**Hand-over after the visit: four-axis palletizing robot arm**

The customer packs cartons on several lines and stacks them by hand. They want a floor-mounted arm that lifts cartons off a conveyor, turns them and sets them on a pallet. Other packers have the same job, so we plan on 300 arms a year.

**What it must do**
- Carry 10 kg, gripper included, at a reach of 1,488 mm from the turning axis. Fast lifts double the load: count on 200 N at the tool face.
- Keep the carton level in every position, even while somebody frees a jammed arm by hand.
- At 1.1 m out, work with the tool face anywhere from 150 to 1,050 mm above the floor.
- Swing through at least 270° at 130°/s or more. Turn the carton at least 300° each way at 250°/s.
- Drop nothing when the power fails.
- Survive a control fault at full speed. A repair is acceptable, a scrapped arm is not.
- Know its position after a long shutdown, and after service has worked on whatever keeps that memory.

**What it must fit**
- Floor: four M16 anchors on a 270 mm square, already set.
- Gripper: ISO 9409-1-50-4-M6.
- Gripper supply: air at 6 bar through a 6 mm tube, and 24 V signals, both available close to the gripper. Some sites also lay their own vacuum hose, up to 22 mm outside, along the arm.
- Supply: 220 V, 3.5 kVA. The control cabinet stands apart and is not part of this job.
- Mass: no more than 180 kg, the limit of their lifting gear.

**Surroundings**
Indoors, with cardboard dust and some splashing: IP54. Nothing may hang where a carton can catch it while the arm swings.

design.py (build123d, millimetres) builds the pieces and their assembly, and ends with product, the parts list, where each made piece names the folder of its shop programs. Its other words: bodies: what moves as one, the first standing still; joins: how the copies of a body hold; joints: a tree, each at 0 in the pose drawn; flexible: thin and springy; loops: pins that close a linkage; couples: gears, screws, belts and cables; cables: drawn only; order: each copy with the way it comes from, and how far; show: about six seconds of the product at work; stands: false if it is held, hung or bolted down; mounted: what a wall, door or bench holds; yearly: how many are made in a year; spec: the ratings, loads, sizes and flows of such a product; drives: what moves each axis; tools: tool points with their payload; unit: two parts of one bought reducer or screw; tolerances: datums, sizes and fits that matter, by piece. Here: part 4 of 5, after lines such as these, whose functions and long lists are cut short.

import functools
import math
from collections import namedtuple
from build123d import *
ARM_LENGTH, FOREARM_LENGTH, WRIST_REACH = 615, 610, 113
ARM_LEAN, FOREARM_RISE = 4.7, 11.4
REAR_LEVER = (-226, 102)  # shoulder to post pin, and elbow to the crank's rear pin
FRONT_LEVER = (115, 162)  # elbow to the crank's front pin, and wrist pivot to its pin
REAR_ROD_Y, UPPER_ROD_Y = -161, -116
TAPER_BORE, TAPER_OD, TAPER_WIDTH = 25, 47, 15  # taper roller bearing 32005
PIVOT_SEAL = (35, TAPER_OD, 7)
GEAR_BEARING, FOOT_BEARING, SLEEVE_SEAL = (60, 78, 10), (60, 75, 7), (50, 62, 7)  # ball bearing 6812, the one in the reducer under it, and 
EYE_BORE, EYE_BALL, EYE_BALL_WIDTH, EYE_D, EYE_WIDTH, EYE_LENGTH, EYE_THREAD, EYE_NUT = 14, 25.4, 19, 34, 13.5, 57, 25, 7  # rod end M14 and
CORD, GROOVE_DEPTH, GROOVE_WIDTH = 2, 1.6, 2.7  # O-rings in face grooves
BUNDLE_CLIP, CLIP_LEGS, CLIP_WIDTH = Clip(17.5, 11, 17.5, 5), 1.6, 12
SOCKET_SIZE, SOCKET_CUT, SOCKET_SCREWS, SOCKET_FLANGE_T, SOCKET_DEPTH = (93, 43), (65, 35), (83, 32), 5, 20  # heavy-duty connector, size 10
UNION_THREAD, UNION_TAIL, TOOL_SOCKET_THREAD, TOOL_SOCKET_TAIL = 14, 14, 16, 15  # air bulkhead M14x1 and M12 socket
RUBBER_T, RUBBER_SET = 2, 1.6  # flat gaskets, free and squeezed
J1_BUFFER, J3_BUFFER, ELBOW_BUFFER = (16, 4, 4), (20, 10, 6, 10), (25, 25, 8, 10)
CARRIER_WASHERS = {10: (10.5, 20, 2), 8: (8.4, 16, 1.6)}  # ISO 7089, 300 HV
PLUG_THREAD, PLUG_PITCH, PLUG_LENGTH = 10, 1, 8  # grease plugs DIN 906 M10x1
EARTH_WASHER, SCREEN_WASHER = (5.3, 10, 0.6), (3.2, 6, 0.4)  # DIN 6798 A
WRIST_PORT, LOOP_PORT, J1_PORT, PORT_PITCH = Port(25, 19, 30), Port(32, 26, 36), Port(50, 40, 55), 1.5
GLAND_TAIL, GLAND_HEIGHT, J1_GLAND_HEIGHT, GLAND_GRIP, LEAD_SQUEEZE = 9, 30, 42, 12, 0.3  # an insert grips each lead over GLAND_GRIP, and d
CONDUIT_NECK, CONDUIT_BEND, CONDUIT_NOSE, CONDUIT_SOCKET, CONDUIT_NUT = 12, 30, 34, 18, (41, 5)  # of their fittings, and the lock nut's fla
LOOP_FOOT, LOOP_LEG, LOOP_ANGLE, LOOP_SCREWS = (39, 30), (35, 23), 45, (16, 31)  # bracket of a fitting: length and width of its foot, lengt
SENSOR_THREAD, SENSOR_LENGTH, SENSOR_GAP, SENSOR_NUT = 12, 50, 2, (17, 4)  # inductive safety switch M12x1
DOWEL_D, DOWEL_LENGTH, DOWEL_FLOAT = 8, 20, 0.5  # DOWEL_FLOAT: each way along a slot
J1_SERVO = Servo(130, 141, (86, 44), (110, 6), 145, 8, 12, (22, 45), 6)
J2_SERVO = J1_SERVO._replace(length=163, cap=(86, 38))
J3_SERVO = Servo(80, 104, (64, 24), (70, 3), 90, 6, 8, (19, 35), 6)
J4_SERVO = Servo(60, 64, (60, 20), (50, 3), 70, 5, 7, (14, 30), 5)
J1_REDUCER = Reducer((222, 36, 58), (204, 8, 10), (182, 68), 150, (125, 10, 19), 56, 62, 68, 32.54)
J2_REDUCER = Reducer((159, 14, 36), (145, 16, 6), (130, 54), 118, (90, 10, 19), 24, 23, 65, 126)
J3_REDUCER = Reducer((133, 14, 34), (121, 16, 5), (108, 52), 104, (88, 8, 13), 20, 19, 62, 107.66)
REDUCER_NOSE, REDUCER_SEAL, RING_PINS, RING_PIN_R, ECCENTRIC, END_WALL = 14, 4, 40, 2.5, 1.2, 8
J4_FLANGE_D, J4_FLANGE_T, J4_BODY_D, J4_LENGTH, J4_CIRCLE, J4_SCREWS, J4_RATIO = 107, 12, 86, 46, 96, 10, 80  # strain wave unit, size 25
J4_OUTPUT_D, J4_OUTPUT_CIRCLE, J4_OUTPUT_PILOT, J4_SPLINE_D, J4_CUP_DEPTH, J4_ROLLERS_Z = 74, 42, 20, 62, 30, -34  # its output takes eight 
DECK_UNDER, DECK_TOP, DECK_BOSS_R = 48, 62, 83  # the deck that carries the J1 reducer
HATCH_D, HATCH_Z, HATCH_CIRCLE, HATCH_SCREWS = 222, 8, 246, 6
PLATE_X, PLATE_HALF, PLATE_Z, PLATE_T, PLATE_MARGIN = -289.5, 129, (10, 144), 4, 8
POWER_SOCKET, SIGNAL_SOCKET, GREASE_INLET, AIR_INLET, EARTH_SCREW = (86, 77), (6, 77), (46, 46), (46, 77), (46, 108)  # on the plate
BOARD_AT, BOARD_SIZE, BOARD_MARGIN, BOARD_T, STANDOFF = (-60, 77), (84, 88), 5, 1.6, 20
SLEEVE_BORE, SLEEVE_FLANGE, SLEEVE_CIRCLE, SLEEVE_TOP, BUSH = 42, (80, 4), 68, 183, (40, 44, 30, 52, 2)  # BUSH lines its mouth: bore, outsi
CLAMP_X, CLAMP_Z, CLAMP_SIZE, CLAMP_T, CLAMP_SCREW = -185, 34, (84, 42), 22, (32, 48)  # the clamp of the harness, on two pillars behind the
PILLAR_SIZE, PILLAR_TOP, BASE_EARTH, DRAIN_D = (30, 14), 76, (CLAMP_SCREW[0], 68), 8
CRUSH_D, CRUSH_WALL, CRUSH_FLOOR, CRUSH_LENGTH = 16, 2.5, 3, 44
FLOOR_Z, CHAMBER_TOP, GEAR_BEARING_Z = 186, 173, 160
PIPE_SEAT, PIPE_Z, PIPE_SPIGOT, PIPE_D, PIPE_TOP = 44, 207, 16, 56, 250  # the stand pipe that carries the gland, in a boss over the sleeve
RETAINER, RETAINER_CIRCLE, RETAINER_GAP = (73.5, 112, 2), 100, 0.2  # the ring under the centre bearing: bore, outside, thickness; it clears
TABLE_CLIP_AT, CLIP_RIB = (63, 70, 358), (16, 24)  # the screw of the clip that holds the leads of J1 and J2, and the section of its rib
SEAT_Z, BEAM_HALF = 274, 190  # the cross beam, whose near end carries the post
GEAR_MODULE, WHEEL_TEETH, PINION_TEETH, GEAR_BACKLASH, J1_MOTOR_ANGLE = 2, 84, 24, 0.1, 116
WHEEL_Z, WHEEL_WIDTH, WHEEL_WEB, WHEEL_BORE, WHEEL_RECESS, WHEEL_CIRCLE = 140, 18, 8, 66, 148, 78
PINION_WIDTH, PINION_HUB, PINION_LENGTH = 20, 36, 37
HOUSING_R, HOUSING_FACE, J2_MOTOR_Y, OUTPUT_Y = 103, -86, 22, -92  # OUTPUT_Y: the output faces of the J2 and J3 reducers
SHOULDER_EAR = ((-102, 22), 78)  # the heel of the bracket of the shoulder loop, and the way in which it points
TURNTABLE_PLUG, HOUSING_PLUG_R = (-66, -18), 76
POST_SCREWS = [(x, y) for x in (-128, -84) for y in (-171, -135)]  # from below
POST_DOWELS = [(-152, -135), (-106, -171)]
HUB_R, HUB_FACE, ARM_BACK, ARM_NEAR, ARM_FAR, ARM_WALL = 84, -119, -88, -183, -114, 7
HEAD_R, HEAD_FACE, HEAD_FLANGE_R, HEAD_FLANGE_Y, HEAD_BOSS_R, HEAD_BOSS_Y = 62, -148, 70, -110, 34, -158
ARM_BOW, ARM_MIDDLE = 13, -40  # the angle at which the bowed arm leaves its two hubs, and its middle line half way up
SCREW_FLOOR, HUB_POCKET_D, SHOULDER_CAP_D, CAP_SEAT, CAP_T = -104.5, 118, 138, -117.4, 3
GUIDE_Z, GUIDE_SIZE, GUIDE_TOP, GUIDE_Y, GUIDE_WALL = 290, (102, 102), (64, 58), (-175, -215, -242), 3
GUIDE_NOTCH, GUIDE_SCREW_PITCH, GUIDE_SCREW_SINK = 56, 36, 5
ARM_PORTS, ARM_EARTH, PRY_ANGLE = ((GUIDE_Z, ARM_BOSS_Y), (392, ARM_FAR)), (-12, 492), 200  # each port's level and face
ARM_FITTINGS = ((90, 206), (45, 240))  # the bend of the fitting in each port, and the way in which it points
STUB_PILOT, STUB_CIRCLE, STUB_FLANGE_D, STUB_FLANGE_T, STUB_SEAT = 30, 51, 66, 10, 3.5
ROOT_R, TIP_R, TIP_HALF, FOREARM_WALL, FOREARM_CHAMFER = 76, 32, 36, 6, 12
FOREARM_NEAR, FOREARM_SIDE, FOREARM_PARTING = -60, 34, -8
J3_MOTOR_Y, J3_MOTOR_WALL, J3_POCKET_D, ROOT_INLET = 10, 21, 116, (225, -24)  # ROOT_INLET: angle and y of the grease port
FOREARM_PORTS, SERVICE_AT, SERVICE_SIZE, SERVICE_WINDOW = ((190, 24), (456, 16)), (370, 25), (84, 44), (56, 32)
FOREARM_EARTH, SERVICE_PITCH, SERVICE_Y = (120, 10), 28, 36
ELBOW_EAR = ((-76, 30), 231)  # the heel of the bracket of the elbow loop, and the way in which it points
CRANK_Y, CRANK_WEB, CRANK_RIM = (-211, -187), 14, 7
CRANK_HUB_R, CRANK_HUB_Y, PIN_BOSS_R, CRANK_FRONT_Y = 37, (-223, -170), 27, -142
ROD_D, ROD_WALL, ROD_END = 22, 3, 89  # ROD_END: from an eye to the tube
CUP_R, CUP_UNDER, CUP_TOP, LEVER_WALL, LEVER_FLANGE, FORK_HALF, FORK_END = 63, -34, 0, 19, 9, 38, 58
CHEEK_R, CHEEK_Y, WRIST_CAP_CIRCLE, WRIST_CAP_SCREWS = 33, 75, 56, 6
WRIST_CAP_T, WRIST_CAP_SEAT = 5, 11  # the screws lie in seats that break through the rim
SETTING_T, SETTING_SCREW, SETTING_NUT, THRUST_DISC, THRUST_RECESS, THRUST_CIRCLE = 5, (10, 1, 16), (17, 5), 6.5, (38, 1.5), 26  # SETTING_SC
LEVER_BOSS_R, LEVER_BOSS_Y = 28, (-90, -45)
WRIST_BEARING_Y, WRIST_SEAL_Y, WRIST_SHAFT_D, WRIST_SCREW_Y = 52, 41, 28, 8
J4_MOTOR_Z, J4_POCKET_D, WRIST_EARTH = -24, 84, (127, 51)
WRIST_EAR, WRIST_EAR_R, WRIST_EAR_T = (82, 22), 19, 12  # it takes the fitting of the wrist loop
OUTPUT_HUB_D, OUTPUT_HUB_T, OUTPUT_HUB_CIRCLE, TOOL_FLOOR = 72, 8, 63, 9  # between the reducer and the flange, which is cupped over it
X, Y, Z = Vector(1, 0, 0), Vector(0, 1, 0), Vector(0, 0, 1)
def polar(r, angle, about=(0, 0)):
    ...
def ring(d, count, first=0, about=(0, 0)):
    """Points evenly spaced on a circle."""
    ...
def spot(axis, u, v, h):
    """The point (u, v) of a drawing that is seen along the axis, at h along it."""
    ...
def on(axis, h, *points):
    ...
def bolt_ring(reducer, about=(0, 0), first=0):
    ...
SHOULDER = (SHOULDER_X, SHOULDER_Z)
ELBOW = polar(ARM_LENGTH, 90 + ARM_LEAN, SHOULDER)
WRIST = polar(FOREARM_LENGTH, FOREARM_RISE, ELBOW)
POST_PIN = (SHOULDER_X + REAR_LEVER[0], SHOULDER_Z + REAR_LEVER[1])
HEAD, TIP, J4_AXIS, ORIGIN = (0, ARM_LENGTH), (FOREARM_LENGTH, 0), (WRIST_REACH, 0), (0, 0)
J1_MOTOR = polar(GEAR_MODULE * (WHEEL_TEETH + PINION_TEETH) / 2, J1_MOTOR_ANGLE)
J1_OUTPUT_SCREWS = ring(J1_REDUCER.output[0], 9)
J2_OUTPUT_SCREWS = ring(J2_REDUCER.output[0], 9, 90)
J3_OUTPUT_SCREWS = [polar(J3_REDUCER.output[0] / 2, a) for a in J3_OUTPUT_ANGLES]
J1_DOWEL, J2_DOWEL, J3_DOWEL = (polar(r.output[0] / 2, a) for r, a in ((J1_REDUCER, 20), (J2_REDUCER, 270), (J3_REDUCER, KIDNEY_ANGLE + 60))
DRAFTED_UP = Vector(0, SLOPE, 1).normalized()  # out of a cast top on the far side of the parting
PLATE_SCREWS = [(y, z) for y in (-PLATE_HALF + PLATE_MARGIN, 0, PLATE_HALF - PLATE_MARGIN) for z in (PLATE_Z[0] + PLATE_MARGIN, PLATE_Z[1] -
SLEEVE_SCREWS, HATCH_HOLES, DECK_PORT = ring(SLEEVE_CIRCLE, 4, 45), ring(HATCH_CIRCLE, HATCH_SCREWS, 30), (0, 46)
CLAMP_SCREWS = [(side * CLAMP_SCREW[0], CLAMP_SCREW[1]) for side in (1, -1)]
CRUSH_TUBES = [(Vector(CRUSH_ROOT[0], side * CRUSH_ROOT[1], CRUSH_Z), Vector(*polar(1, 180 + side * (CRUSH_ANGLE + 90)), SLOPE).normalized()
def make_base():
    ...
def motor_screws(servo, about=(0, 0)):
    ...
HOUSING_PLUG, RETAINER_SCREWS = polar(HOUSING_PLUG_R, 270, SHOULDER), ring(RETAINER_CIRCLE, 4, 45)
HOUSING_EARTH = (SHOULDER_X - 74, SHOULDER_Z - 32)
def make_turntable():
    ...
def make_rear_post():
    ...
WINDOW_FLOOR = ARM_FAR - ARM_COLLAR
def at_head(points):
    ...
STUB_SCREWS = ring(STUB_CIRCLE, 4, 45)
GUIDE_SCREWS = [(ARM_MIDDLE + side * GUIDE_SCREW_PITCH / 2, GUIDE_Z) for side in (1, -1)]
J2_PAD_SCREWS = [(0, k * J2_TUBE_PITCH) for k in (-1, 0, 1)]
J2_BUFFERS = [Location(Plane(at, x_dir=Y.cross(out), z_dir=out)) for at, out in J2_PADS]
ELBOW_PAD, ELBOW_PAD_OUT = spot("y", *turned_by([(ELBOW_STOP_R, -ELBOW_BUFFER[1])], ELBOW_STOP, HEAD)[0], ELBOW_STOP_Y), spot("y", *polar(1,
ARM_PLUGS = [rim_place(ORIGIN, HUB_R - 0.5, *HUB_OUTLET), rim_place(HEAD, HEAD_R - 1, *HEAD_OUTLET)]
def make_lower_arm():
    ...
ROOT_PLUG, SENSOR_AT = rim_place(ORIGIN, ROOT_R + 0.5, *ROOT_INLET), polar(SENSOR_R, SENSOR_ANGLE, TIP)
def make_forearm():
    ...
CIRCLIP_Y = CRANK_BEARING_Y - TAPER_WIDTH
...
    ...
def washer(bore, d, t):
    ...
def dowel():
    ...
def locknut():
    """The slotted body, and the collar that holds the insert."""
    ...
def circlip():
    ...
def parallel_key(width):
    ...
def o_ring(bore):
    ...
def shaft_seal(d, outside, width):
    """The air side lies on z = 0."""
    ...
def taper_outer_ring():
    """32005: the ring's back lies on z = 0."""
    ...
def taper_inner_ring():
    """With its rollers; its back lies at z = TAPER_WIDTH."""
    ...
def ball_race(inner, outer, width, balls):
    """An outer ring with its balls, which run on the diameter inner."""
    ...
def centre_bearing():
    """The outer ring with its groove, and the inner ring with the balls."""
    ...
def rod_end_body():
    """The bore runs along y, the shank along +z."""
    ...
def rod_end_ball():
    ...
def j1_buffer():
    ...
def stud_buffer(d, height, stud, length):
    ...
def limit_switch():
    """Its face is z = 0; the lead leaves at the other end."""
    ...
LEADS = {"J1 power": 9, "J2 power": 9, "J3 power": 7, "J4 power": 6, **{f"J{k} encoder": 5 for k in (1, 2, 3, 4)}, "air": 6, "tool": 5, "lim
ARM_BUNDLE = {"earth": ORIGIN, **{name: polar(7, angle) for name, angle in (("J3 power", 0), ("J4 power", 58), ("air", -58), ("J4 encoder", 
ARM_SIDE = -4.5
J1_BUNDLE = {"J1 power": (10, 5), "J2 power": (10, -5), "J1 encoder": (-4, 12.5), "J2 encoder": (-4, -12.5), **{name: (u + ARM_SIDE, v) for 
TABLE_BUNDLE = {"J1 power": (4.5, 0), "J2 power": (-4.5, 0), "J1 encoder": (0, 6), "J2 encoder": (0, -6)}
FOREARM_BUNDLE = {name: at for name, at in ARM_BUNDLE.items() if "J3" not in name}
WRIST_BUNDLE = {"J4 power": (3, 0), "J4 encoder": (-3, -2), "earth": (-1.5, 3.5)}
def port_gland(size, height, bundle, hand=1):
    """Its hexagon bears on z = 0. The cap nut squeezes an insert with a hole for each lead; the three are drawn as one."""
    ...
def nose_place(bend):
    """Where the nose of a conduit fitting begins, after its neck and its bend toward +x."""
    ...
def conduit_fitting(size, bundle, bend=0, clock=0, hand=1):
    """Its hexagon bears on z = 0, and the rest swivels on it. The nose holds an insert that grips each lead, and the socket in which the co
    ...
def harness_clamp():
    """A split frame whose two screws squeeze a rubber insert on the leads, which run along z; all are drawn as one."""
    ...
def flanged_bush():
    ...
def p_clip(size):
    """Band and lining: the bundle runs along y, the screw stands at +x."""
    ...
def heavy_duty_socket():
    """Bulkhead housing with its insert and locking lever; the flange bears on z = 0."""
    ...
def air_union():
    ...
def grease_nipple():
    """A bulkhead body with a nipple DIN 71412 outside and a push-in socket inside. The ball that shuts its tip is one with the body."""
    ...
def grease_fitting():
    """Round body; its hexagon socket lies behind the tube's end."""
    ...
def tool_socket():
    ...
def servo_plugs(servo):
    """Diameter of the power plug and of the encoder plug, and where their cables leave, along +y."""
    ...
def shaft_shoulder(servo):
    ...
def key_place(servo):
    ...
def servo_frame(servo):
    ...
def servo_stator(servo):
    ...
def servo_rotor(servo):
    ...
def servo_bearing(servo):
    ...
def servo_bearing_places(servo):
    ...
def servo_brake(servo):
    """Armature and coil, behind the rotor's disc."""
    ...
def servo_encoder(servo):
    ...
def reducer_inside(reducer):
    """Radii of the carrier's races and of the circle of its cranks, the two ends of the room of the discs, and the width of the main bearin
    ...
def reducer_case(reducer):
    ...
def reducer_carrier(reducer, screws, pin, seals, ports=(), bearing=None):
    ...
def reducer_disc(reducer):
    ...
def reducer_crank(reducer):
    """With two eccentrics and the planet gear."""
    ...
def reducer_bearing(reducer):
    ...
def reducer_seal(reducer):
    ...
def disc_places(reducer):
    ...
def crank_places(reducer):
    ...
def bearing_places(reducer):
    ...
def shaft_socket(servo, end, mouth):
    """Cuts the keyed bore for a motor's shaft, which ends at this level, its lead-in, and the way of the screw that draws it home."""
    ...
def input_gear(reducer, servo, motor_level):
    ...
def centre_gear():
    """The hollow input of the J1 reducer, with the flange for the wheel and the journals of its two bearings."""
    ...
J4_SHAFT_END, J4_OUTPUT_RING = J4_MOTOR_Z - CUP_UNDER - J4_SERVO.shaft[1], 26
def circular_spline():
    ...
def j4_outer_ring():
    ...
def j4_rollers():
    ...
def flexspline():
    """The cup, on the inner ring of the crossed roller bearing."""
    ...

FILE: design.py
def wave_generator():
    top = J4_SHAFT_END + J4_SERVO.shaft[1] + shaft_shoulder(J4_SERVO) - 0.5
    with BuildPart() as cam:
        turn(shaft(24, J4_SHAFT_END - END_WALL, -J4_FLANGE_T, 0.6) + shaft(J4_SPLINE_D - 1.6, -J4_FLANGE_T, -3) + shaft(24, -3, top, 0, 0.6))
        shaft_socket(J4_SERVO, J4_SHAFT_END, top)
    return cam.part


# ---------------------------------------------------------------- where the pieces lie
def facing(at, way, across=None):
    """A place whose z points along way."""
    return Location(Plane(at, x_dir=across or (X if abs(way.X) < 0.1 else Z), z_dir=way))


def heading(place, way):
    return (place * Pos(way)).position - place.position


def mirrored(points):
    """Points of a side view, as a piece that faces +y has them."""
    return [(u, -v) for u, v in points]


WORLD, FLIP = Location(), Rot(180, 0, 0)
ARM = Pos(spot("y", *SHOULDER, 0)) * Rot(0, -ARM_LEAN, 0)
FOREARM = Pos(spot("y", *ELBOW, 0)) * Rot(0, -FOREARM_RISE, 0)
CRANK, BRACKET = Pos(spot("y", *ELBOW, 0)), Pos(spot("y", *WRIST, 0))

J1_CARRIER, J1_DRIVE = Pos(0, 0, DECK_TOP), Pos(*J1_MOTOR, FLOOR_Z) * Rot(0, 0, -90)
J1_CASE, J1_INPUT = J1_CARRIER * Rot(0, 0, J1_MOTOR_ANGLE), J1_CARRIER * Rot(0, 0, J1_MOTOR_ANGLE + 180 / WHEEL_TEETH)
J1_WHEEL, J1_ROTOR = J1_INPUT * Pos(0, 0, WHEEL_Z - DECK_TOP), Pos(*J1_MOTOR, FLOOR_Z) * Rot(0, 0, J1_MOTOR_ANGLE + 180)
J1_PINION = J1_ROTOR * Pos(0, 0, shaft_shoulder(J1_SERVO) - PINION_LENGTH)
J2_CASE, J2_DRIVE, J2_CARRIER = facing(spot("y", *SHOULDER, OUTPUT_Y), Y), facing(spot("y", *SHOULDER, J2_MOTOR_Y), Y), ARM * facing(Y * OUTPUT_Y, Y)
J3_CASE, J3_ROTOR, J3_CARRIER = FOREARM * facing(Y * OUTPUT_Y, Y), FOREARM * facing(Y * J3_MOTOR_Y, Y), ARM * facing(spot("y", *HEAD, OUTPUT_Y), Y)
J3_DRIVE = J3_ROTOR * Rot(0, 0, 180)  # with its plugs in front
J4_CASE, J4_DRIVE = BRACKET * Pos(*J4_AXIS, CUP_UNDER), BRACKET * Pos(*J4_AXIS, J4_MOTOR_Z)
J4_HUB = J4_CASE * Pos(0, 0, -J4_LENGTH - OUTPUT_HUB_T)
TOOL = J4_HUB * Pos(0, 0, -TOOL_FLOOR)

PLATE = facing(X * (PLATE_X - PLATE_T), X, Y)
BOARD = PLATE * Pos(*BOARD_AT, PLATE_T + STANDOFF) * Rot(0, 0, 90)
SOCKETS = [PLATE * Pos(at) * FLIP * Rot(0, 0, angle) for at, angle in ((POWER_SOCKET, -90), (SIGNAL_SOCKET, 90))]  # upright, with their levers apart
CELL_LID = PLATE * Pos(HATCH_AT) * FLIP
SERVICE_SEAT = FOREARM * facing(spot("y", *SERVICE_AT, SERVICE_Y), Y)
SERVICE = SERVICE_SEAT * Pos(0, 0, RUBBER_SET)
J1_STOPS = [facing(at, out, Z.cross(out)) for at, out in CRUSH_TUBES]
STUB = ARM * facing(spot("y", *HEAD, HEAD_BOSS_Y), -Y)
CRANK_BEARINGS = [STUB * Pos(0, 0, STUB_SHOULDER + TAPER_WIDTH) * FLIP, STUB * Pos(0, 0, STUB_NUT - TAPER_WIDTH)]
CHEEKS = [BRACKET * facing((0, 0, 0), way) for way in (-Y, Y)]
WRIST_BEARINGS = [cheek * Pos(0, 0, WRIST_RING_Y) * FLIP for cheek in CHEEKS]
SETTING_PLATE, SENSOR = CHEEKS[1] * Pos(0, 0, CHEEK_Y), FOREARM * facing(spot("y", *SENSOR_AT, CHEEK_Y - SENSOR_GAP), Y)
HARNESS_CLAMP, TABLE_CLIP = facing((CLAMP_X, 0, CLAMP_Z), X, -Z), facing(TABLE_CLIP_AT, DRAFTED_UP) * Pos(-BUNDLE_CLIP.tab, 0)
LOOP_BRACKETS = [frame * facing(spot("y", *heel, y), Y, spot("y", *polar(1, angle), 0))
                 for frame, (heel, angle), y in ((Pos(spot("y", *SHOULDER, 0)), SHOULDER_EAR, J2_MOTOR_Y), (FOREARM, ELBOW_EAR, FOREARM_SIDE))]
BRACKET_SEATS = [place * LOOP_LEG_PLACE * Pos(-LOOP_LEG[0], 0) for place in LOOP_BRACKETS]
ARM_SEATS = [ARM * facing(spot("y", ARM_MIDDLE, z, face), Y, spot("y", *polar(1, angle), 0)) for (z, face), (_, angle) in zip(ARM_PORTS, ARM_FITTINGS)]
FOREARM_SEATS, WRIST_SEAT = [FOREARM * facing(spot("y", *at, FOREARM_SIDE), Y) for at in FOREARM_PORTS], BRACKET * facing(spot("y", *WRIST_EAR, CUP_R), Y)
EARTH_STUDS = [facing(spot("y", *HOUSING_EARTH, J2_MOTOR_Y), Y), ARM * facing(spot("y", *ARM_EARTH, WINDOW_FLOOR), -Y),
               FOREARM * facing(spot("y", *FOREARM_EARTH, FOREARM_SIDE), Y), BRACKET * facing(CUP_STUD, DRAFTED_UP), facing(spot("x", *BASE_EARTH, CLAMP_X), -X)]

REAR_ROD = Pos(spot("y", *POST_PIN, REAR_ROD_Y)) * Rot(0, -ARM_LEAN, 0)
UPPER_ROD = CRANK * Pos(spot("y", *FRONT_LEVER, UPPER_ROD_Y)) * Rot(0, 90 - FOREARM_RISE, 0)
RIGHT_EYES, LEFT_EYES = [REAR_ROD, UPPER_ROD], [REAR_ROD * Pos(0, 0, ARM_LENGTH) * FLIP, UPPER_ROD * Pos(0, 0, FOREARM_LENGTH) * FLIP]
PIN_WAYS = [Y, -Y, -Y, Y]  # on the post, at the rear and the front of the crank, and on the wrist
PINS = [facing(eye.position - way * EYE_BALL_WIDTH / 2, way) for eye, way in zip((RIGHT_EYES[0], LEFT_EYES[0], RIGHT_EYES[1], LEFT_EYES[1]), PIN_WAYS)]

O_RING_PROUD = GROOVE_DEPTH - CORD / 2
CARRIER_RINGS, DECK_RING, PINION_WASHER = (104, 60), 140, (6.6, 30, 4)  # an O-ring inside each circle of screws keeps the grease in, and one outside that of J1 the water out

# Socket cap screws: size, length, the body that carries them, and where their heads bear in a piece's frame; they go in along way.
# Those of the reducers and motors are class 12.9, zinc flake coated, and are tightened crosswise to torque
Screws = namedtuple("Screws", "size length body frame points way low", defaults=(False,))
SCREWS = {
    "J1 carrier screw": Screws(10, 30, "base", WORLD, on("z", DECK_UNDER, *J1_OUTPUT_SCREWS), Z),
    "Sleeve screw": Screws(5, 10, "base", WORLD, on("z", DECK_UNDER - SLEEVE_FLANGE[1], *SLEEVE_SCREWS), Z),
    "Cover screw": Screws(4, 8, "base", WORLD, on("z", HATCH_Z - COVER_T, *HATCH_HOLES), Z),
    "Plate screw": Screws(5, 12, "base", PLATE, on("z", 0, *PLATE_SCREWS), Z),
    "Earth screw": Screws(5, 16, "base", PLATE, on("z", 0, EARTH_SCREW), Z),
    "Connector screw": Screws(4, 10, "base", PLATE, on("z", -SOCKET_FLANGE_T, *SOCKET_HOLES), Z),
    "Standoff screw": Screws(3, 10, "base", PLATE, on("z", -SCREEN_WASHER[2], *STANDOFF_HOLES), Z),
    "Board screw": Screws(3, 10, "base", BOARD, on("z", BOARD_T, *BOARD_HOLES), -Z),
    "Cell cover screw": Screws(4, 8, "base", CELL_LID, on("z", RUBBER_SET + COVER_T, *CELL_COVER_HOLES), -Z),
    "Base bonding screw": Screws(5, 8, "base", EARTH_STUDS[4], on("z", EARTH_WASHER[2], ORIGIN), -Z),
    "Harness clamp screw": Screws(5, 30, "base", WORLD, on("x", CLAMP_X - CLAMP_T, *CLAMP_SCREWS), X),
    **{f"{side} tube screw": Screws(6, 12, "base", place, on("z", CRUSH_FLOOR, ORIGIN), -Z) for side, place in zip(("Near", "Far"), J1_STOPS)},
    **{f"{side} tube screw with thread lock": Screws(4, 10, "lower arm", ARM * place, on("z", CRUSH_FLOOR, *J2_PAD_SCREWS), -Z) for side, place in zip(("Front", "Rear"), J2_BUFFERS)},
    "Retainer screw with thread lock": Screws(4, 8, "turntable", WORLD, on("z", GEAR_BEARING_Z - RETAINER[2], *RETAINER_SCREWS), Z, True),
    "J1 case screw": Screws(10, 40, "turntable", J1_CASE, on("z", J1_REDUCER.flange[1], *bolt_ring(J1_REDUCER)), Z),
    "Post screw": Screws(10, 30, "turntable", WORLD, on("z", SEAT_Z - 14, *POST_SCREWS), Z),
    "J1 motor screw": Screws(8, 25, "turntable", J1_DRIVE, on("z", J1_SERVO.flange, *motor_screws(J1_SERVO)), -Z),
    "Wheel screw with thread lock": Screws(5, 16, "J1 input", J1_WHEEL, on("z", WHEEL_WEB, *WHEEL_SCREWS), -Z),
    "Pinion screw with thread lock": Screws(6, 16, "J1 rotor", J1_PINION, on("z", -PINION_WASHER[2], ORIGIN), Z),
    "J2 case screw": Screws(6, 35, "turntable", J2_CASE, on("z", J2_REDUCER.flange[1], *bolt_ring(J2_REDUCER)), Z),
    "J2 motor screw": Screws(8, 25, "turntable", J2_DRIVE, on("z", J2_SERVO.flange, *motor_screws(J2_SERVO)), -Z),
    "J2 input screw with thread lock": Screws(6, 20, "J2 rotor", J2_DRIVE, on("z", -J2_SERVO.shaft[1] - END_WALL, ORIGIN), Z),
    "Bonding screw": Screws(5, 10, "turntable", EARTH_STUDS[0], on("z", EARTH_WASHER[2], ORIGIN), -Z),
    "Arm bonding screw": Screws(5, 8, "lower arm", EARTH_STUDS[1], on("z", EARTH_WASHER[2], ORIGIN), -Z),
    "Forearm bonding screw": Screws(5, 8, "forearm", EARTH_STUDS[2], on("z", EARTH_WASHER[2], ORIGIN), -Z),
    "Wrist bonding screw": Screws(5, 8, "wrist", EARTH_STUDS[3], on("z", EARTH_WASHER[2], ORIGIN), -Z),
    "Harness clip screw": Screws(5, 10, "turntable", TABLE_CLIP, on("z", CLIP_LEGS, (BUNDLE_CLIP.tab, 0)), -Z),
    **{f"{joint} bracket screw": Screws(5, 12, body, place, [Vector(u, 0, PLATE_T) for u in LOOP_SCREWS], -Z)
       for joint, body, place in zip(("Shoulder", "Elbow"), ("turntable", "forearm"), LOOP_BRACKETS)},
    "J2 carrier screw": Screws(10, 30, "lower arm", ARM, on("y", SCREW_FLOOR - CARRIER_WASHERS[10][2], *J2_OUTPUT_SCREWS), Y),
    "J3 carrier screw": Screws(8, 25, "lower arm", ARM, on("y", SCREW_FLOOR - CARRIER_WASHERS[8][2], *at_head(J3_OUTPUT_SCREWS)), Y),
    "Stub shaft screw with thread lock": Screws(6, 20, "lower arm", STUB, on("z", STUB_SEAT, *STUB_SCREWS), -Z),
    "Guide screw": Screws(3, 60, "lower arm", ARM, on("y", GUIDE_Y[2] + GUIDE_SCREW_SINK, *GUIDE_SCREWS), Y),
    "J3 case screw": Screws(5, 30, "forearm", J3_CASE, on("z", J3_REDUCER.flange[1], *bolt_ring(J3_REDUCER)), Z),
    "J3 motor screw": Screws(6, 20, "forearm", J3_DRIVE, on("z", J3_SERVO.flange, *motor_screws(J3_SERVO)), -Z),
    "J3 input screw with thread lock": Screws(6, 20, "J3 rotor", J3_DRIVE, on("z", -J3_SERVO.shaft[1] - END_WALL, ORIGIN), Z),
    "Service plate screw with thread lock": Screws(4, 12, "forearm", SERVICE, on("z", PLATE_T, *SERVICE_HOLES), -Z),
    "Near cap screw": Screws(4, 10, "wrist", CHEEKS[0], on("z", CHEEK_Y + CAP_T, *WRIST_CAP_HOLES), -Z),
    "Setting plate screw": Screws(4, 12, "wrist", SETTING_PLATE, on("z", SETTING_T, *WRIST_CAP_HOLES), -Z),
    "J4 reducer screw": Screws(5, 20, "wrist", J4_CASE, on("z", -J4_FLANGE_T, *ring(J4_CIRCLE, J4_SCREWS)), Z),
    "J4 motor screw": Screws(5, 16, "wrist", J4_DRIVE, on("z", J4_SERVO.flange, *motor_screws(J4_SERVO)), -Z),
    "J4 input screw with thread lock": Screws(5, 16, "J4 rotor", J4_DRIVE, on("z", -J4_SERVO.shaft[1] - END_WALL, ORIGIN), Z),
    "Output hub screw with thread lock": Screws(8, 12, "flange", J4_HUB, on("z", TOOL_SCREW_SINK, *J4_OUTPUT_SCREWS), Z, True),
    "Tool flange screw with thread lock": Screws(5, 10, "flange", TOOL, on("z", TOOL_SCREW_SINK, *TOOL_SCREWS), Z)}


def screws(name):
    size, length, _, frame, points, way, low = SCREWS[name]
    return [(frame * facing(at, -way), cap_screw(size, length, low)) for at in points]


# ---------------------------------------------------------------- the way of the harness
def stations(body, frame, *points):
    """Points of a cable's way with its heading there, given in a link's frame."""
    return [(body, (frame * Pos(at)).position, heading(frame, Vector(way).normalized())) for at, way in points]


def sections(way):
    """The stations of a way, each with the direction in which a bundle lies there. The bundle is not twisted round any bend."""
    across, before = -Z, X if way[0][2].X > -0.5 else -X
    for body, at, ahead in way:
        across = across - (before + ahead) * (across.dot(ahead) / (1 + before.dot(ahead)))
        before = ahead
        yield body, at, ahead, across


def strand(way, u, v):
    """One cable of a bundle, at (u, v) from its middle."""
    return [(body, at + across * u + ahead.cross(across) * v, ahead) for body, at, ahead, across in sections(way)]


def backward(way):
    return [(body, at, -ahead) for body, at, ahead in reversed(way)]

def through_fitting(body, place, bend=0):
    """The stations outward through a conduit fitting. The last two lie in its socket."""
    tail = stations(body, place, *[(Z * h, Z) for h in (-GLAND_TAIL, CONDUIT_NECK)[:2 if bend else 1]])
    return tail + stations(body, place * nose_place(bend), *[(Z * h, Z) for h in (0, CONDUIT_NOSE - CONDUIT_SOCKET, CONDUIT_NOSE)])


def loop(first, between, second):
    """The way of the leads from one fitting to the next, and that of the conduit round them."""
    return first + between + backward(second), first[-2:] + between + backward(second[-2:])


def clocking(way, place):
    """The angle at which the bundle lies where the way passes this place."""
    *_, across = min(sections(way), key=lambda section: (section[1] - place.position).length)
    return math.degrees(math.atan2(across.dot(heading(place, Y)), across.dot(heading(place, X))))


def clocked(way, place):
    return place * Rot(0, 0, clocking(way, place))


# The twist of J1 spreads over 0.43 m, between the clamp in the base and the gland on the stand pipe. The leads hang clear of both castings, and only the bush guides them
RUN_Z, BEND, J1_BEND, ARM_INSIDE = 24, 30, 33, -153
CLAMP_ENTRY, J1_GLAND = (CLAMP_X - CLAMP_T - 2, 0, CLAMP_Z), Pos(0, 0, PIPE_TOP)
THROUGH_J1 = (stations("base", WORLD, (CLAMP_ENTRY, X), ((CLAMP_X + 2, 0, CLAMP_Z), X), ((-110, 0, CLAMP_Z - 2), (1, 0, -0.07)), ((-J1_BEND, 0, RUN_Z), X), ((0, 0, RUN_Z + J1_BEND), Z), ((0, 0, DECK_TOP + 12), Z))
              + stations("turntable", J1_GLAND, *[(Z * h, Z) for h in (J1_GLAND_HEIGHT - GLAND_GRIP - 2, J1_GLAND_HEIGHT + 2)]))
THROUGH_CLIP = stations("turntable", TABLE_CLIP, *[((0, k * (CLIP_WIDTH / 2 + 2), BUNDLE_CLIP.axis), Y) for k in (-1, 1)])
# Behind the clamp the leads lie in two service loops, so that the connector plate can be drawn out by 200 and laid down. Both are given from the clamp
POWER_SLACK = stations("base", WORLD, (CLAMP_ENTRY, -X), ((-242, -33, CLAMP_Z), -Y), ((-242, -64, CLAMP_Z), -Y), ((-242, -107, 77), Z), ((-242, -64, 120), Y))
ENCODER_SLACK = stations("base", WORLD, (CLAMP_ENTRY, -X), ((-238, 29, CLAMP_Z), Y), ((-236, 78, CLAMP_Z), (0.1, 1, 0)), ((-222, 108, 66), (0.4, 0, 1)), ((-205, 70, 98), -Y), ((-205, 20, 98), -Y))
# At shoulder, elbow and wrist the leads run in a conduit between two fittings, each of which grips them.
# The free lengths are 520, 620 and 400; with them the least radii over the joints' ranges are 95, 105 and 67, above three diameters
SHOULDER_LOOP, SHOULDER_CONDUIT = loop(through_fitting("turntable", BRACKET_SEATS[0]), stations("lower arm", ARM, ((-196, 154, 187), (-0.7, -0.5, 0.55)), ((-220, 22, 231), (0.45, -0.9, 0.1))),
                                       through_fitting("lower arm", ARM_SEATS[0], ARM_FITTINGS[0][0]))
ELBOW_LOOP, ELBOW_CONDUIT = loop(through_fitting("lower arm", ARM_SEATS[1], ARM_FITTINGS[1][0]), stations("lower arm", ARM, ((-125, 95, 304), (-0.35, 0.9, 0.15)), ((-156, 208, 423), (0.05, 0.15, 1))),
                                 through_fitting("forearm", BRACKET_SEATS[1]))
WRIST_LOOP, WRIST_CONDUIT = loop(through_fitting("forearm", FOREARM_SEATS[1]), stations("forearm", FOREARM, ((565, 228, 11), (1, 0.15, -0.05))), through_fitting("wrist", WRIST_SEAT))
UP_THE_TABLE = strand(THROUGH_J1, ARM_SIDE, 0) + stations("turntable", WORLD, ((16, 12, 366), (0.45, 0.3, 1)))
UNDER_BRACKET = stations("turntable", LOOP_BRACKETS[0], ((-54, 0, 13), X))
INTO_ARM = stations("lower arm", ARM, ((ARM_MIDDLE, ARM_INSIDE + BEND, ARM_PORTS[0][0]), -Y), ((ARM_MIDDLE, ARM_INSIDE, ARM_PORTS[0][0] + BEND), Z))
OUT_OF_ARM = stations("lower arm", ARM, ((ARM_MIDDLE, ARM_INSIDE, ARM_PORTS[1][0] - BEND), Z))
OVER_J3 = stations("forearm", LOOP_BRACKETS[1], ((-54, 0, 13), -X)) + stations("forearm", FOREARM, ((-8, 48, 82), (1, 0.03, -0.18)))
ALONG_FOREARM = stations("forearm", FOREARM, ((70, 62, 54), (1, 0.3, -0.4)))
INTO_FOREARM = stations("forearm", FOREARM_SEATS[0], ((-BEND, 0, GLAND_HEIGHT + BEND), X), (Z * GLAND_HEIGHT, -Z), (Z * -GLAND_TAIL, -Z), ((BEND, 0, -GLAND_TAIL - BEND), X))
TO_WRIST = stations("forearm", FOREARM_SEATS[1], ((-BEND, 0, -GLAND_TAIL - BEND), X)) + WRIST_LOOP
TO_ELBOW = UP_THE_TABLE + UNDER_BRACKET + SHOULDER_LOOP + INTO_ARM + OUT_OF_ARM + ELBOW_LOOP + OVER_J3
TO_FOREARM = TO_ELBOW + ALONG_FOREARM + INTO_FOREARM


if __name__ == "__main__":
    rod_pin, pivot_cap, long_spacer, crush_tube, shoulder_tube = make_rod_pin(), make_pivot_cap(), make_long_spacer(), make_crush_tube(), make_shoulder_crush_tube()
    loop_bracket, bracket_fitting, (centre_outer, centre_inner) = make_loop_bracket(), conduit_fitting(LOOP_PORT, ARM_BUNDLE), centre_bearing()
    arm_fittings = [conduit_fitting(LOOP_PORT, ARM_BUNDLE, bend, clocking(TO_ELBOW, place * nose_place(bend))) for place, (bend, _) in zip(ARM_SEATS, ARM_FITTINGS)]
    right_hand_stud, left_hand_stud, earth_washer = make_right_hand_stud(), make_left_hand_stud(), washer(*EARTH_WASHER)
    eye, ball, outer_ring, inner_ring, pivot_seal = rod_end_body(), rod_end_ball(), taper_outer_ring(), taper_inner_ring(), shaft_seal(*PIVOT_SEAL)
    rod_nut, plug, socket, union = nut(EYE_BORE, 21, EYE_NUT), headless_screw(PLUG_THREAD, PLUG_LENGTH, 5), heavy_duty_socket(), air_union()
    j1_disc, j2_disc, j3_disc = (reducer_disc(r) for r in (J1_REDUCER, J2_REDUCER, J3_REDUCER))
    j1_crank, j2_crank, j3_crank = (reducer_crank(r) for r in (J1_REDUCER, J2_REDUCER, J3_REDUCER))
    j1_bearing, j2_bearing, j3_bearing = (reducer_bearing(r) for r in (J1_REDUCER, J2_REDUCER, J3_REDUCER))
    assembly = Compound(children=[
        WORLD * make_base(),  # Base-1
        *[place * crush_tube for place in J1_STOPS],  # Crush tube
        *[place * Pos(0, 0, CRUSH_LENGTH) * j1_buffer() for place in J1_STOPS],  # J1 stop buffer
        HARNESS_CLAMP * harness_clamp(),  # Harness clamp-1
        Pos(0, 0, DECK_UNDER) * make_cable_sleeve(),  # Cable sleeve-1
        Pos(0, 0, DECK_UNDER + O_RING_PROUD) * o_ring(SLEEVE_SEAL[0]),  # Sleeve O-ring-1
        Pos(0, 0, DECK_UNDER - SLEEVE_FLANGE[1]) * flanged_bush(),  # Sleeve bush-1
        Pos(0, 0, HATCH_Z - COVER_T) * make_bottom_cover(),  # Bottom cover-1
        Pos(0, 0, HATCH_Z) * make_cover_gasket(),  # Cover gasket-1
        PLATE * Pos(0, 0, PLATE_T) * make_plate_gasket(),  # Plate gasket-1
        PLATE * make_connector_plate(),  # Connector plate-1
        SOCKETS[0] * socket,  # Power connector-1
        SOCKETS[1] * socket,  # Signal connector-1
        CELL_LID * make_cell_gasket(),  # Cell gasket-1
        CELL_LID * Pos(0, 0, RUBBER_SET) * make_cell_cover(),  # Cell cover-1
        PLATE * Pos(*EARTH_SCREW, PLATE_T + EARTH_WASHER[2]) * nut(5, 8, 4.7),  # Earth nut-1
        *[place * earth_washer for place in (PLATE * Pos(*EARTH_SCREW, PLATE_T), *EARTH_STUDS)],  # Toothed washer
        *[PLATE * Pos(*at, PLATE_T) * nut(3, 5.5, STANDOFF) for at in STANDOFF_HOLES],  # Standoff
        *[PLATE * Pos(at) * FLIP * washer(*SCREEN_WASHER) for at in STANDOFF_HOLES],  # Screen washer
        BOARD * make_encoder_board(),  # Encoder battery board-1
        PLATE * Pos(AIR_INLET) * FLIP * union,  # Air union-1
        SERVICE * Pos(*SERVICE_AIR, PLATE_T) * union,  # Air union-2
        PLATE * Pos(GREASE_INLET) * FLIP * grease_nipple(),  # Grease nipple-1
        facing(spot("z", *DECK_PORT, DECK_UNDER), -Z) * grease_fitting(),  # Grease line fitting-1

        J1_CARRIER * reducer_carrier(J1_REDUCER, J1_OUTPUT_SCREWS, J1_DOWEL, (CARRIER_RINGS[0], DECK_RING), [DECK_PORT], FOOT_BEARING),  # J1 reducer carrier-1
        J1_CARRIER * Pos(0, 0, sum(reducer_inside(J1_REDUCER)[3:]) - FOOT_BEARING[2]) * ball_race(*FOOT_BEARING, 20),  # J1 input bearing-1
        *[J1_CARRIER * place * j1_disc for place in disc_places(J1_REDUCER)],  # J1 cycloid disc
        *[J1_CARRIER * place * j1_crank for place in crank_places(J1_REDUCER)],  # J1 crankshaft
        J1_CASE * reducer_case(J1_REDUCER),  # J1 reducer case-1
        *[J1_CASE * place * j1_bearing for place in bearing_places(J1_REDUCER)],  # J1 main bearing
        J1_CASE * Pos(0, 0, REDUCER_NOSE) * reducer_seal(J1_REDUCER),  # J1 output seal-1
        J1_INPUT * centre_gear(),  # J1 input gear-1
        J1_CARRIER * Pos(0, 0, O_RING_PROUD) * o_ring(CARRIER_RINGS[0]),  # J1 carrier O-ring-1
        J1_CARRIER * Pos(0, 0, O_RING_PROUD) * o_ring(DECK_RING),  # Deck O-ring-1
        J1_CASE * Pos(0, 0, J1_REDUCER.flange[2] - O_RING_PROUD) * o_ring(J1_REDUCER.pilot[0]),  # J1 case O-ring-1
        J1_WHEEL * make_j1_wheel(),  # J1 wheel-1
        Pos(0, 0, GEAR_BEARING_Z) * centre_outer,  # Centre bearing outer ring-1
        Pos(0, 0, GEAR_BEARING_Z) * centre_inner,  # Centre bearing inner ring-1
        Pos(0, 0, GEAR_BEARING_Z - RETAINER[2]) * make_bearing_retainer(),  # Bearing retainer-1
        Pos(0, 0, FLOOR_Z - 7) * FLIP * shaft_seal(*SLEEVE_SEAL),  # Sleeve seal-1
        J1_DRIVE * servo_frame(J1_SERVO),  # J1 motor frame-1
        J1_DRIVE * servo_stator(J1_SERVO),  # J1 motor stator-1
        J1_ROTOR * servo_rotor(J1_SERVO),  # J1 motor rotor-1
        *[J1_DRIVE * place * servo_bearing(J1_SERVO) for place in servo_bearing_places(J1_SERVO)],  # J1 motor bearing
        J1_DRIVE * servo_brake(J1_SERVO),  # J1 brake-1
        J1_DRIVE * servo_encoder(J1_SERVO),  # J1 encoder-1
        J1_DRIVE * Pos(0, 0, O_RING_PROUD) * o_ring(J1_SERVO.pilot[0]),  # J1 motor O-ring-1
        J1_ROTOR * key_place(J1_SERVO) * parallel_key(J1_SERVO.key),  # J1 key-1
        J1_PINION * make_j1_pinion(),  # J1 pinion-1
        J1_PINION * FLIP * washer(*PINION_WASHER),  # Pinion washer-1

        WORLD * make_turntable(),  # Turntable-1
        *[Pos(*at, SEAT_Z - DOWEL_LENGTH / 2) * dowel() for at in POST_DOWELS],  # Dowel
        *[place * Pos(*at, -DOWEL_LENGTH / 2) * dowel() for place, at in zip((J1_CARRIER, J2_CARRIER, J3_CARRIER), (J1_DOWEL, *mirrored([J2_DOWEL, J3_DOWEL])))],  # Carrier dowel
        Pos(0, 0, PIPE_Z) * make_stand_pipe(),  # Stand pipe-1
        clocked(THROUGH_J1, J1_GLAND) * port_gland(J1_PORT, J1_GLAND_HEIGHT, J1_BUNDLE),  # Cable gland-1
        TABLE_CLIP * p_clip(BUNDLE_CLIP),  # Harness clip-1
        WORLD * make_rear_post(),  # Rear post-1
        J2_CARRIER * reducer_carrier(J2_REDUCER, mirrored(J2_OUTPUT_SCREWS), *mirrored([J2_DOWEL]), CARRIER_RINGS[1:]),  # J2 reducer carrier-1
        *[J2_CARRIER * place * j2_disc for place in disc_places(J2_REDUCER)],  # J2 cycloid disc
        *[J2_CARRIER * place * j2_crank for place in crank_places(J2_REDUCER)],  # J2 crankshaft
        J2_CASE * reducer_case(J2_REDUCER),  # J2 reducer case-1
        *[J2_CASE * place * j2_bearing for place in bearing_places(J2_REDUCER)],  # J2 main bearing
        J2_CASE * Pos(0, 0, REDUCER_NOSE) * reducer_seal(J2_REDUCER),  # J2 output seal-1
        J2_CASE * input_gear(J2_REDUCER, J2_SERVO, J2_MOTOR_Y - OUTPUT_Y),  # J2 input gear-1
        J2_CARRIER * Pos(0, 0, O_RING_PROUD) * o_ring(CARRIER_RINGS[1]),  # J2 carrier O-ring-1
        J2_CASE * Pos(0, 0, J2_REDUCER.flange[2] - O_RING_PROUD) * o_ring(J2_REDUCER.pilot[0]),  # J2 case O-ring-1
        J2_DRIVE * servo_frame(J2_SERVO),  # J2 motor frame-1
        J2_DRIVE * servo_stator(J2_SERVO),  # J2 motor stator-1
        J2_DRIVE * servo_rotor(J2_SERVO),  # J2 motor rotor-1
        *[J2_DRIVE * place * servo_bearing(J2_SERVO) for place in servo_bearing_places(J2_SERVO)],  # J2 motor bearing
        J2_DRIVE * servo_brake(J2_SERVO),  # J2 brake-1
        J2_DRIVE * servo_encoder(J2_SERVO),  # J2 encoder-1
        J2_DRIVE * Pos(0, 0, O_RING_PROUD) * o_ring(J2_SERVO.pilot[0]),  # J2 motor O-ring-1
        J2_DRIVE * key_place(J2_SERVO) * parallel_key(J2_SERVO.key),  # J2 key-1

        ARM * make_lower_arm(),  # Lower arm-1
        ARM * facing(Y * CAP_SEAT, -Y) * make_shoulder_cap(),  # Shoulder cap-1
        ARM * facing(spot("y", ARM_MIDDLE, GUIDE_Z, ARM_NEAR), -Y) * make_cable_guide(),  # Cable guide-1
        *[ARM * place * Pos(at) * shoulder_tube for place in J2_BUFFERS for at in J2_PAD_SCREWS],  # Shoulder crush tube
        ARM * facing(ELBOW_PAD, ELBOW_PAD_OUT, Y.cross(ELBOW_PAD_OUT)) * stud_buffer(*ELBOW_BUFFER),  # Elbow stop buffer-1
        ARM_SEATS[0] * arm_fittings[0],  # Lower arm fitting-1
        ARM_SEATS[1] * arm_fittings[1],  # Upper arm fitting-1
        *[ARM * facing(at, -Y) * washer(*CARRIER_WASHERS[10]) for at in on("y", SCREW_FLOOR, *J2_OUTPUT_SCREWS)],  # J2 carrier washer
        *[ARM * facing(at, -Y) * washer(*CARRIER_WASHERS[8]) for at in on("y", SCREW_FLOOR, *at_head(J3_OUTPUT_SCREWS))],  # J3 carrier washer
        J3_CARRIER * reducer_carrier(J3_REDUCER, mirrored(J3_OUTPUT_SCREWS), *mirrored([J3_DOWEL]), CARRIER_RINGS[1:]),  # J3 reducer carrier-1
        *[J3_CARRIER * place * j3_disc for place in disc_places(J3_REDUCER)],  # J3 cycloid disc
        *[J3_CARRIER * place * j3_crank for place in crank_places(J3_REDUCER)],  # J3 crankshaft
        J3_CASE * reducer_case(J3_REDUCER),  # J3 reducer case-1
        *[J3_CASE * place * j3_bearing for place in bearing_places(J3_REDUCER)],  # J3 main bearing
        J3_CASE * Pos(0, 0, REDUCER_NOSE) * reducer_seal(J3_REDUCER),  # J3 output seal-1
        J3_CASE * input_gear(J3_REDUCER, J3_SERVO, J3_MOTOR_Y - OUTPUT_Y),  # J3 input gear-1
        J3_CARRIER * Pos(0, 0, O_RING_PROUD) * o_ring(CARRIER_RINGS[1]),  # J3 carrier O-ring-1
        J3_CASE * Pos(0, 0, J3_REDUCER.flange[2] - O_RING_PROUD) * o_ring(J3_REDUCER.pilot[0]),  # J3 case O-ring-1
        J3_DRIVE * servo_frame(J3_SERVO),  # J3 motor frame-1
        J3_DRIVE * servo_stator(J3_SERVO),  # J3 motor stator-1
        J3_ROTOR * servo_rotor(J3_SERVO),  # J3 motor rotor-1
        *[J3_DRIVE * place * servo_bearing(J3_SERVO) for place in servo_bearing_places(J3_SERVO)],  # J3 motor bearing
        J3_DRIVE * servo_brake(J3_SERVO),  # J3 brake-1
        J3_DRIVE * servo_encoder(J3_SERVO),  # J3 encoder-1
        J3_DRIVE * Pos(0, 0, O_RING_PROUD) * o_ring(J3_SERVO.pilot[0]),  # J3 motor O-ring-1
        J3_ROTOR * key_place(J3_SERVO) * parallel_key(J3_SERVO.key),  # J3 key-1

        FOREARM * make_forearm(),  # Forearm-1
        clocked(TO_FOREARM, FOREARM_SEATS[0]) * port_gland(LOOP_PORT, GLAND_HEIGHT, FOREARM_BUNDLE, -1),  # Elbow gland-1
        clocked(TO_WRIST, FOREARM_SEATS[1]) * conduit_fitting(WRIST_PORT, WRIST_BUNDLE),  # Forearm fitting-1
        SENSOR * limit_switch(),  # Limit switch-1
        FOREARM * facing(spot("y", *SENSOR_AT, FOREARM_SIDE), Y) * nut(SENSOR_THREAD, *SENSOR_NUT),  # Switch nut-1
        SERVICE_SEAT * make_service_gasket(),  # Service gasket-1
        SERVICE * make_service_plate(),  # Service plate-1
        SERVICE * Pos(*SERVICE_SOCKET, PLATE_T) * tool_socket(),  # Tool signal socket-1
        SERVICE * Pos(SERVICE_SOCKET) * FLIP * nut(TOOL_SOCKET_THREAD, 19, 3),  # Socket nut-1
        *[place * loop_bracket for place in LOOP_BRACKETS],  # Loop bracket
        *[clocked(TO_ELBOW, place) * bracket_fitting for place in BRACKET_SEATS],  # Bracket fitting
        *[place * Pos(0, 0, -PLATE_T) * FLIP * Rot(0, 0, 30) * nut(LOOP_PORT.thread, *CONDUIT_NUT) for place in BRACKET_SEATS],  # Fitting nut
        facing(spot("z", *TURNTABLE_PLUG, FLOOR_Z), Z) * plug,  # Grease plug-1
        facing(spot("y", *HOUSING_PLUG, J2_MOTOR_Y), Y) * plug,  # Grease plug-2
        ARM * facing(ARM_PLUGS[0][0], -ARM_PLUGS[0][1], Y) * plug,  # Grease plug-3
        ARM * facing(ARM_PLUGS[1][0], -ARM_PLUGS[1][1], Y) * plug,  # Grease plug-4
        FOREARM * facing(ROOT_PLUG[0], -ROOT_PLUG[1], Y) * plug,  # Grease plug-5

        STUB * make_stub_shaft(),  # Stub shaft-1
        CRANK * make_bell_crank(),  # Bell crank-1
        STUB * Pos(0, 0, HEAD_BOSS_Y - CRANK_HUB_Y[1]) * pivot_seal,  # Crank seal-1
        *[place * outer_ring for place in CRANK_BEARINGS],  # Crank bearing outer ring
        *[place * inner_ring for place in CRANK_BEARINGS],  # Crank bearing inner ring
        CRANK * facing(Y * CIRCLIP_Y, -Y) * circlip(),  # Circlip-1
        STUB * Pos(0, 0, STUB_NUT) * locknut(),  # Bearing locknut-1
        CRANK * facing(Y * CRANK_HUB_Y[0], -Y) * make_hub_cap(),  # Hub cap-1
        CRANK * facing(spot("y", *REAR_LEVER, CRANK_Y[0]), -Y) * pivot_cap,  # Pivot cap-1
        CRANK * facing(spot("y", *FRONT_LEVER, CRANK_Y[0]), -Y) * pivot_cap,  # Pivot cap-2
        BRACKET * facing(spot("y", *FRONT_LEVER, LEVER_BOSS_Y[1]), Y) * pivot_cap,  # Pivot cap-3
        REAR_ROD * Pos(0, 0, ROD_END) * make_rear_rod_tube(),  # Rear rod tube-1

        UPPER_ROD * Pos(0, 0, ROD_END) * make_upper_rod_tube(),  # Upper rod tube-1
        *[place * Pos(0, 0, ROD_END) * FLIP * right_hand_stud for place in RIGHT_EYES],  # Right-hand stud
        *[place * Pos(0, 0, ROD_END) * FLIP * left_hand_stud for place in LEFT_EYES],  # Left-hand stud
        *[place * Pos(0, 0, EYE_LENGTH) * rod_nut for place in RIGHT_EYES],  # Right-hand nut
        *[place * Pos(0, 0, EYE_LENGTH) * rod_nut for place in LEFT_EYES],  # Left-hand nut
        *[place * eye for place in RIGHT_EYES],  # Right-hand rod end
        *[place * ball for place in RIGHT_EYES],  # Right-hand rod end ball
        *[place * eye for place in LEFT_EYES],  # Left-hand rod end
        *[place * ball for place in LEFT_EYES],  # Left-hand rod end ball
        *[place * rod_pin for place in PINS],  # Rod pin
        PINS[0] * Pos(0, 0, EYE_BALL_WIDTH) * make_short_spacer(),  # Short spacer-1
        *[place * Pos(0, 0, EYE_BALL_WIDTH) * long_spacer for place in PINS[1:]],  # Long spacer
        *[place * Pos(0, 0, PIN_GRIP) * washer(10.5, 20, PIN_WASHER_T) for place in PINS],  # Pin washer
        *[place * Pos(0, 0, PIN_GRIP + PIN_WASHER_T) * pin_nut() for place in PINS],  # Pin nut

        BRACKET * make_wrist_bracket(),  # Wrist bracket-1
        *[BRACKET * facing(at, out) * stud_buffer(*J3_BUFFER) for at, out in J3_BUFFERS],  # J3 stop buffer
        clocked(TO_WRIST, WRIST_SEAT) * conduit_fitting(WRIST_PORT, WRIST_BUNDLE, hand=-1),  # Wrist fitting-1
        CHEEKS[1] * make_wrist_shaft(),  # Wrist shaft-1
        FOREARM * facing((FOREARM_LENGTH, WRIST_SCREW_Y, -WRIST_GROOVE[0] / 2 - 16), -Z) * headless_screw(6, 16, 3),  # Wrist set screw-1
        CHEEKS[0] * Pos(0, 0, TIP_HALF) * make_wrist_sleeve(),  # Wrist sleeve-1
        *[cheek * Pos(0, 0, WRIST_SEAL_Y) * pivot_seal for cheek in CHEEKS],  # Wrist seal
        *[place * outer_ring for place in WRIST_BEARINGS],  # Wrist bearing outer ring
        *[place * inner_ring for place in WRIST_BEARINGS],  # Wrist bearing inner ring
        CHEEKS[0] * Pos(0, 0, CHEEK_Y) * make_wrist_cap(),  # Wrist cap-1
        CHEEKS[1] * Pos(0, 0, WRIST_RING_Y) * make_thrust_disc(),  # Thrust disc-1
        SETTING_PLATE * make_setting_plate(),  # Setting plate-1
        CHEEKS[1] * Pos(0, 0, WRIST_RING_Y + THRUST_DISC + SETTING_SCREW[2]) * headless_screw(SETTING_SCREW[0], SETTING_SCREW[2], 5),  # Setting screw-1
        SETTING_PLATE * Pos(0, 0, SETTING_T) * nut(SETTING_SCREW[0], *SETTING_NUT),  # Setting nut-1
        *[cheek * Pos(*at, CHEEK_Y + t) * headless_screw(3, WRIST_CAP_T, 1.5) for cheek, t in zip(CHEEKS, (WRIST_CAP_T, SETTING_T)) for at in WRIST_CAP_PLUGS],  # Wrist grease screw
        J4_CASE * circular_spline(),  # J4 circular spline-1
        J4_CASE * j4_outer_ring(),  # J4 bearing outer ring-1
        J4_CASE * j4_rollers(),  # J4 crossed rollers-1
        J4_CASE * flexspline(),  # J4 flexspline-1
        J4_CASE * wave_generator(),  # J4 wave generator-1
        J4_CASE * Pos(0, 0, -O_RING_PROUD) * o_ring(J4_SERVO.pilot[0]),  # J4 case O-ring-1
        J4_CASE * Pos(0, 0, O_RING_PROUD - J4_LENGTH) * o_ring(J4_OUTPUT_RING),  # J4 output O-ring-1
        J4_DRIVE * servo_frame(J4_SERVO),  # J4 motor frame-1
        J4_DRIVE * servo_stator(J4_SERVO),  # J4 motor stator-1
        J4_DRIVE * servo_rotor(J4_SERVO),  # J4 motor rotor-1
        *[J4_DRIVE * place * servo_bearing(J4_SERVO) for place in servo_bearing_places(J4_SERVO)],  # J4 motor bearing
        J4_DRIVE * servo_brake(J4_SERVO),  # J4 brake-1
        J4_DRIVE * servo_encoder(J4_SERVO),  # J4 encoder-1
        J4_DRIVE * Pos(0, 0, O_RING_PROUD) * o_ring(J4_SERVO.pilot[0]),  # J4 motor O-ring-1
        J4_DRIVE * key_place(J4_SERVO) * parallel_key(J4_SERVO.key),  # J4 key-1
        J4_HUB * make_output_hub(),  # Output hub-1
        TOOL * make_tool_flange(),  # Tool flange-1

        *[place * screw for place, screw in screws("J1 carrier screw")],  # J1 carrier screw
        *[place * screw for place, screw in screws("Sleeve screw")],  # Sleeve screw
        *[place * screw for place, screw in screws("Cover screw")],  # Cover screw
        *[place * screw for place, screw in screws("Plate screw")],  # Plate screw
        *[place * screw for place, screw in screws("Earth screw")],  # Earth screw
        *[place * screw for place, screw in screws("Connector screw")],  # Connector screw
        *[place * screw for place, screw in screws("Standoff screw")],  # Standoff screw
        *[place * screw for place, screw in screws("Board screw")],  # Board screw
        *[place * screw for place, screw in screws("Cell cover screw")],  # Cell cover screw
        *[place * screw for place, screw in screws("Base bonding screw")],  # Base bonding screw
        *[place * screw for place, screw in screws("Harness clamp screw")],  # Harness clamp screw
        *[place * screw for place, screw in screws("Near tube screw")],  # Near tube screw
        *[place * screw for place, screw in screws("Far tube screw")],  # Far tube screw
        *[place * screw for place, screw in screws("Front tube screw with thread lock")],  # Front tube screw with thread lock
        *[place * screw for place, screw in screws("Rear tube screw with thread lock")],  # Rear tube screw with thread lock
        *[place * screw for place, screw in screws("Retainer screw with thread lock")],  # Retainer screw with thread lock
        *[place * screw for place, screw in screws("J1 case screw")],  # J1 case screw
        *[place * screw for place, screw in screws("Post screw")],  # Post screw
        *[place * screw for place, screw in screws("J1 motor screw")],  # J1 motor screw
        *[place * screw for place, screw in screws("Wheel screw with thread lock")],  # Wheel screw with thread lock
        *[place * screw for place, screw in screws("Pinion screw with thread lock")],  # Pinion screw with thread lock
        *[place * screw for place, screw in screws("J2 case screw")],  # J2 case screw
        *[place * screw for place, screw in screws("J2 motor screw")],  # J2 motor screw
        *[place * screw for place, screw in screws("J2 input screw with thread lock")],  # J2 input screw with thread lock
        *[place * screw for place, screw in screws("Bonding screw")],  # Bonding screw
        *[place * screw for place, screw in screws("Arm bonding screw")],  # Arm bonding screw
        *[place * screw for place, screw in screws("Forearm bonding screw")],  # Forearm bonding screw
        *[place * screw for place, screw in screws("Wrist bonding screw")],  # Wrist bonding screw
        *[place * screw for place, screw in screws("Harness clip screw")],  # Harness clip screw
        *[place * screw for place, screw in screws("Shoulder bracket screw")],  # Shoulder bracket screw
        *[place * screw for place, screw in screws("J2 carrier screw")],  # J2 carrier screw
        *[place * screw for place, screw in screws("J3 carrier screw")],  # J3 carrier screw
        *[place * screw for place, screw in screws("Stub shaft screw with thread lock")],  # Stub shaft screw with thread lock
        *[place * screw for place, screw in screws("Guide screw")],  # Guide screw
        *[place * screw for place, screw in screws("J3 case screw")],  # J3 case screw
        *[place * screw for place, screw in screws("J3 motor screw")],  # J3 motor screw
        *[place * screw for place, screw in screws("J3 input screw with thread lock")],  # J3 input screw with thread lock
        *[place * screw for place, screw in screws("Elbow bracket screw")],  # Elbow bracket screw
        *[place * screw for place, screw in screws("Service plate screw with thread lock")],  # Service plate screw with thread lock
        *[place * screw for place, screw in screws("Near cap screw")],  # Near cap screw
        *[place * screw for place, screw in screws("Setting plate screw")],  # Setting plate screw
        *[place * screw for place, screw in screws("J4 reducer screw")],  # J4 reducer screw
        *[place * screw for place, screw in screws("J4 motor screw")],  # J4 motor screw
        *[place * screw for place, screw in screws("J4 input screw with thread lock")],  # J4 input screw with thread lock
        *[place * screw for place, screw in screws("Output hub screw with thread lock")],  # Output hub screw with thread lock
        *[place * screw for place, screw in screws("Tool flange screw with thread lock")],  # Tool flange screw with thread lock
    ])


# ---------------------------------------------------------------- cables
def into_plug(body, drive, servo, which, run=20):
    at = servo_plugs(servo)[which][1]
    return stations(body, drive, (at + Y * run, -Y), (at, -Y))


def cable(d, way, finish="black rubber"):
    return {"d": d, "finish": finish, "through": [[body, listed(at), listed(ahead)] for body, at, ahead in way]}


def listed(vector):
    return [round(v, 3) + 0 for v in vector]


def from_plate(at, depth, shift=0):
    return stations("base", PLATE, ((at[0], at[1] + shift, depth), Z))


def from_board(at):
    return stations("base", BOARD, ((*at, BOARD_T + 10), Z))


def into_service(at, tail):
    return stations("forearm", SERVICE, ((at[0] - 24, 0, PLATE_T - tail - 24), X), ((*at, PLATE_T - tail), Z))


def to_clamp(name):
    """A lead's way round its service loop."""
    u, v = J1_BUNDLE[name]
    return backward(strand(ENCODER_SLACK if "encoder" in name else POWER_SLACK, u, -v)[1:])


def table_lead(name, start, end, between=()):
    """One lead from its start, through J1 and the clip on the turntable, to its end."""
    way = strand(THROUGH_J1, *J1_BUNDLE[name]) + stations("turntable", WORLD, *between) + strand(THROUGH_CLIP, *TABLE_BUNDLE[name])
    return cable(LEADS[name], start + to_clamp(name) + way + end)


def arm_lead(name, start, way, end, finish="black rubber"):
    """One lead from its start, in the arm's bundle along the way, to its end."""
    return cable(LEADS[name], start + to_clamp(name) + strand(way, *ARM_BUNDLE[name]) + end, finish)


def from_power(shift):
    """From a contact of the power connector, with a quarter turn toward the service loop."""
    up = math.radians(30 - shift)
    turned = Vector(-math.cos(up), math.sin(up), 0)
    return from_plate(POWER_SOCKET, SOCKET_DEPTH, shift) + stations("base", PLATE * Pos(*POWER_SOCKET, SOCKET_DEPTH), (Y * shift + (Z + turned) * BEND, turned))
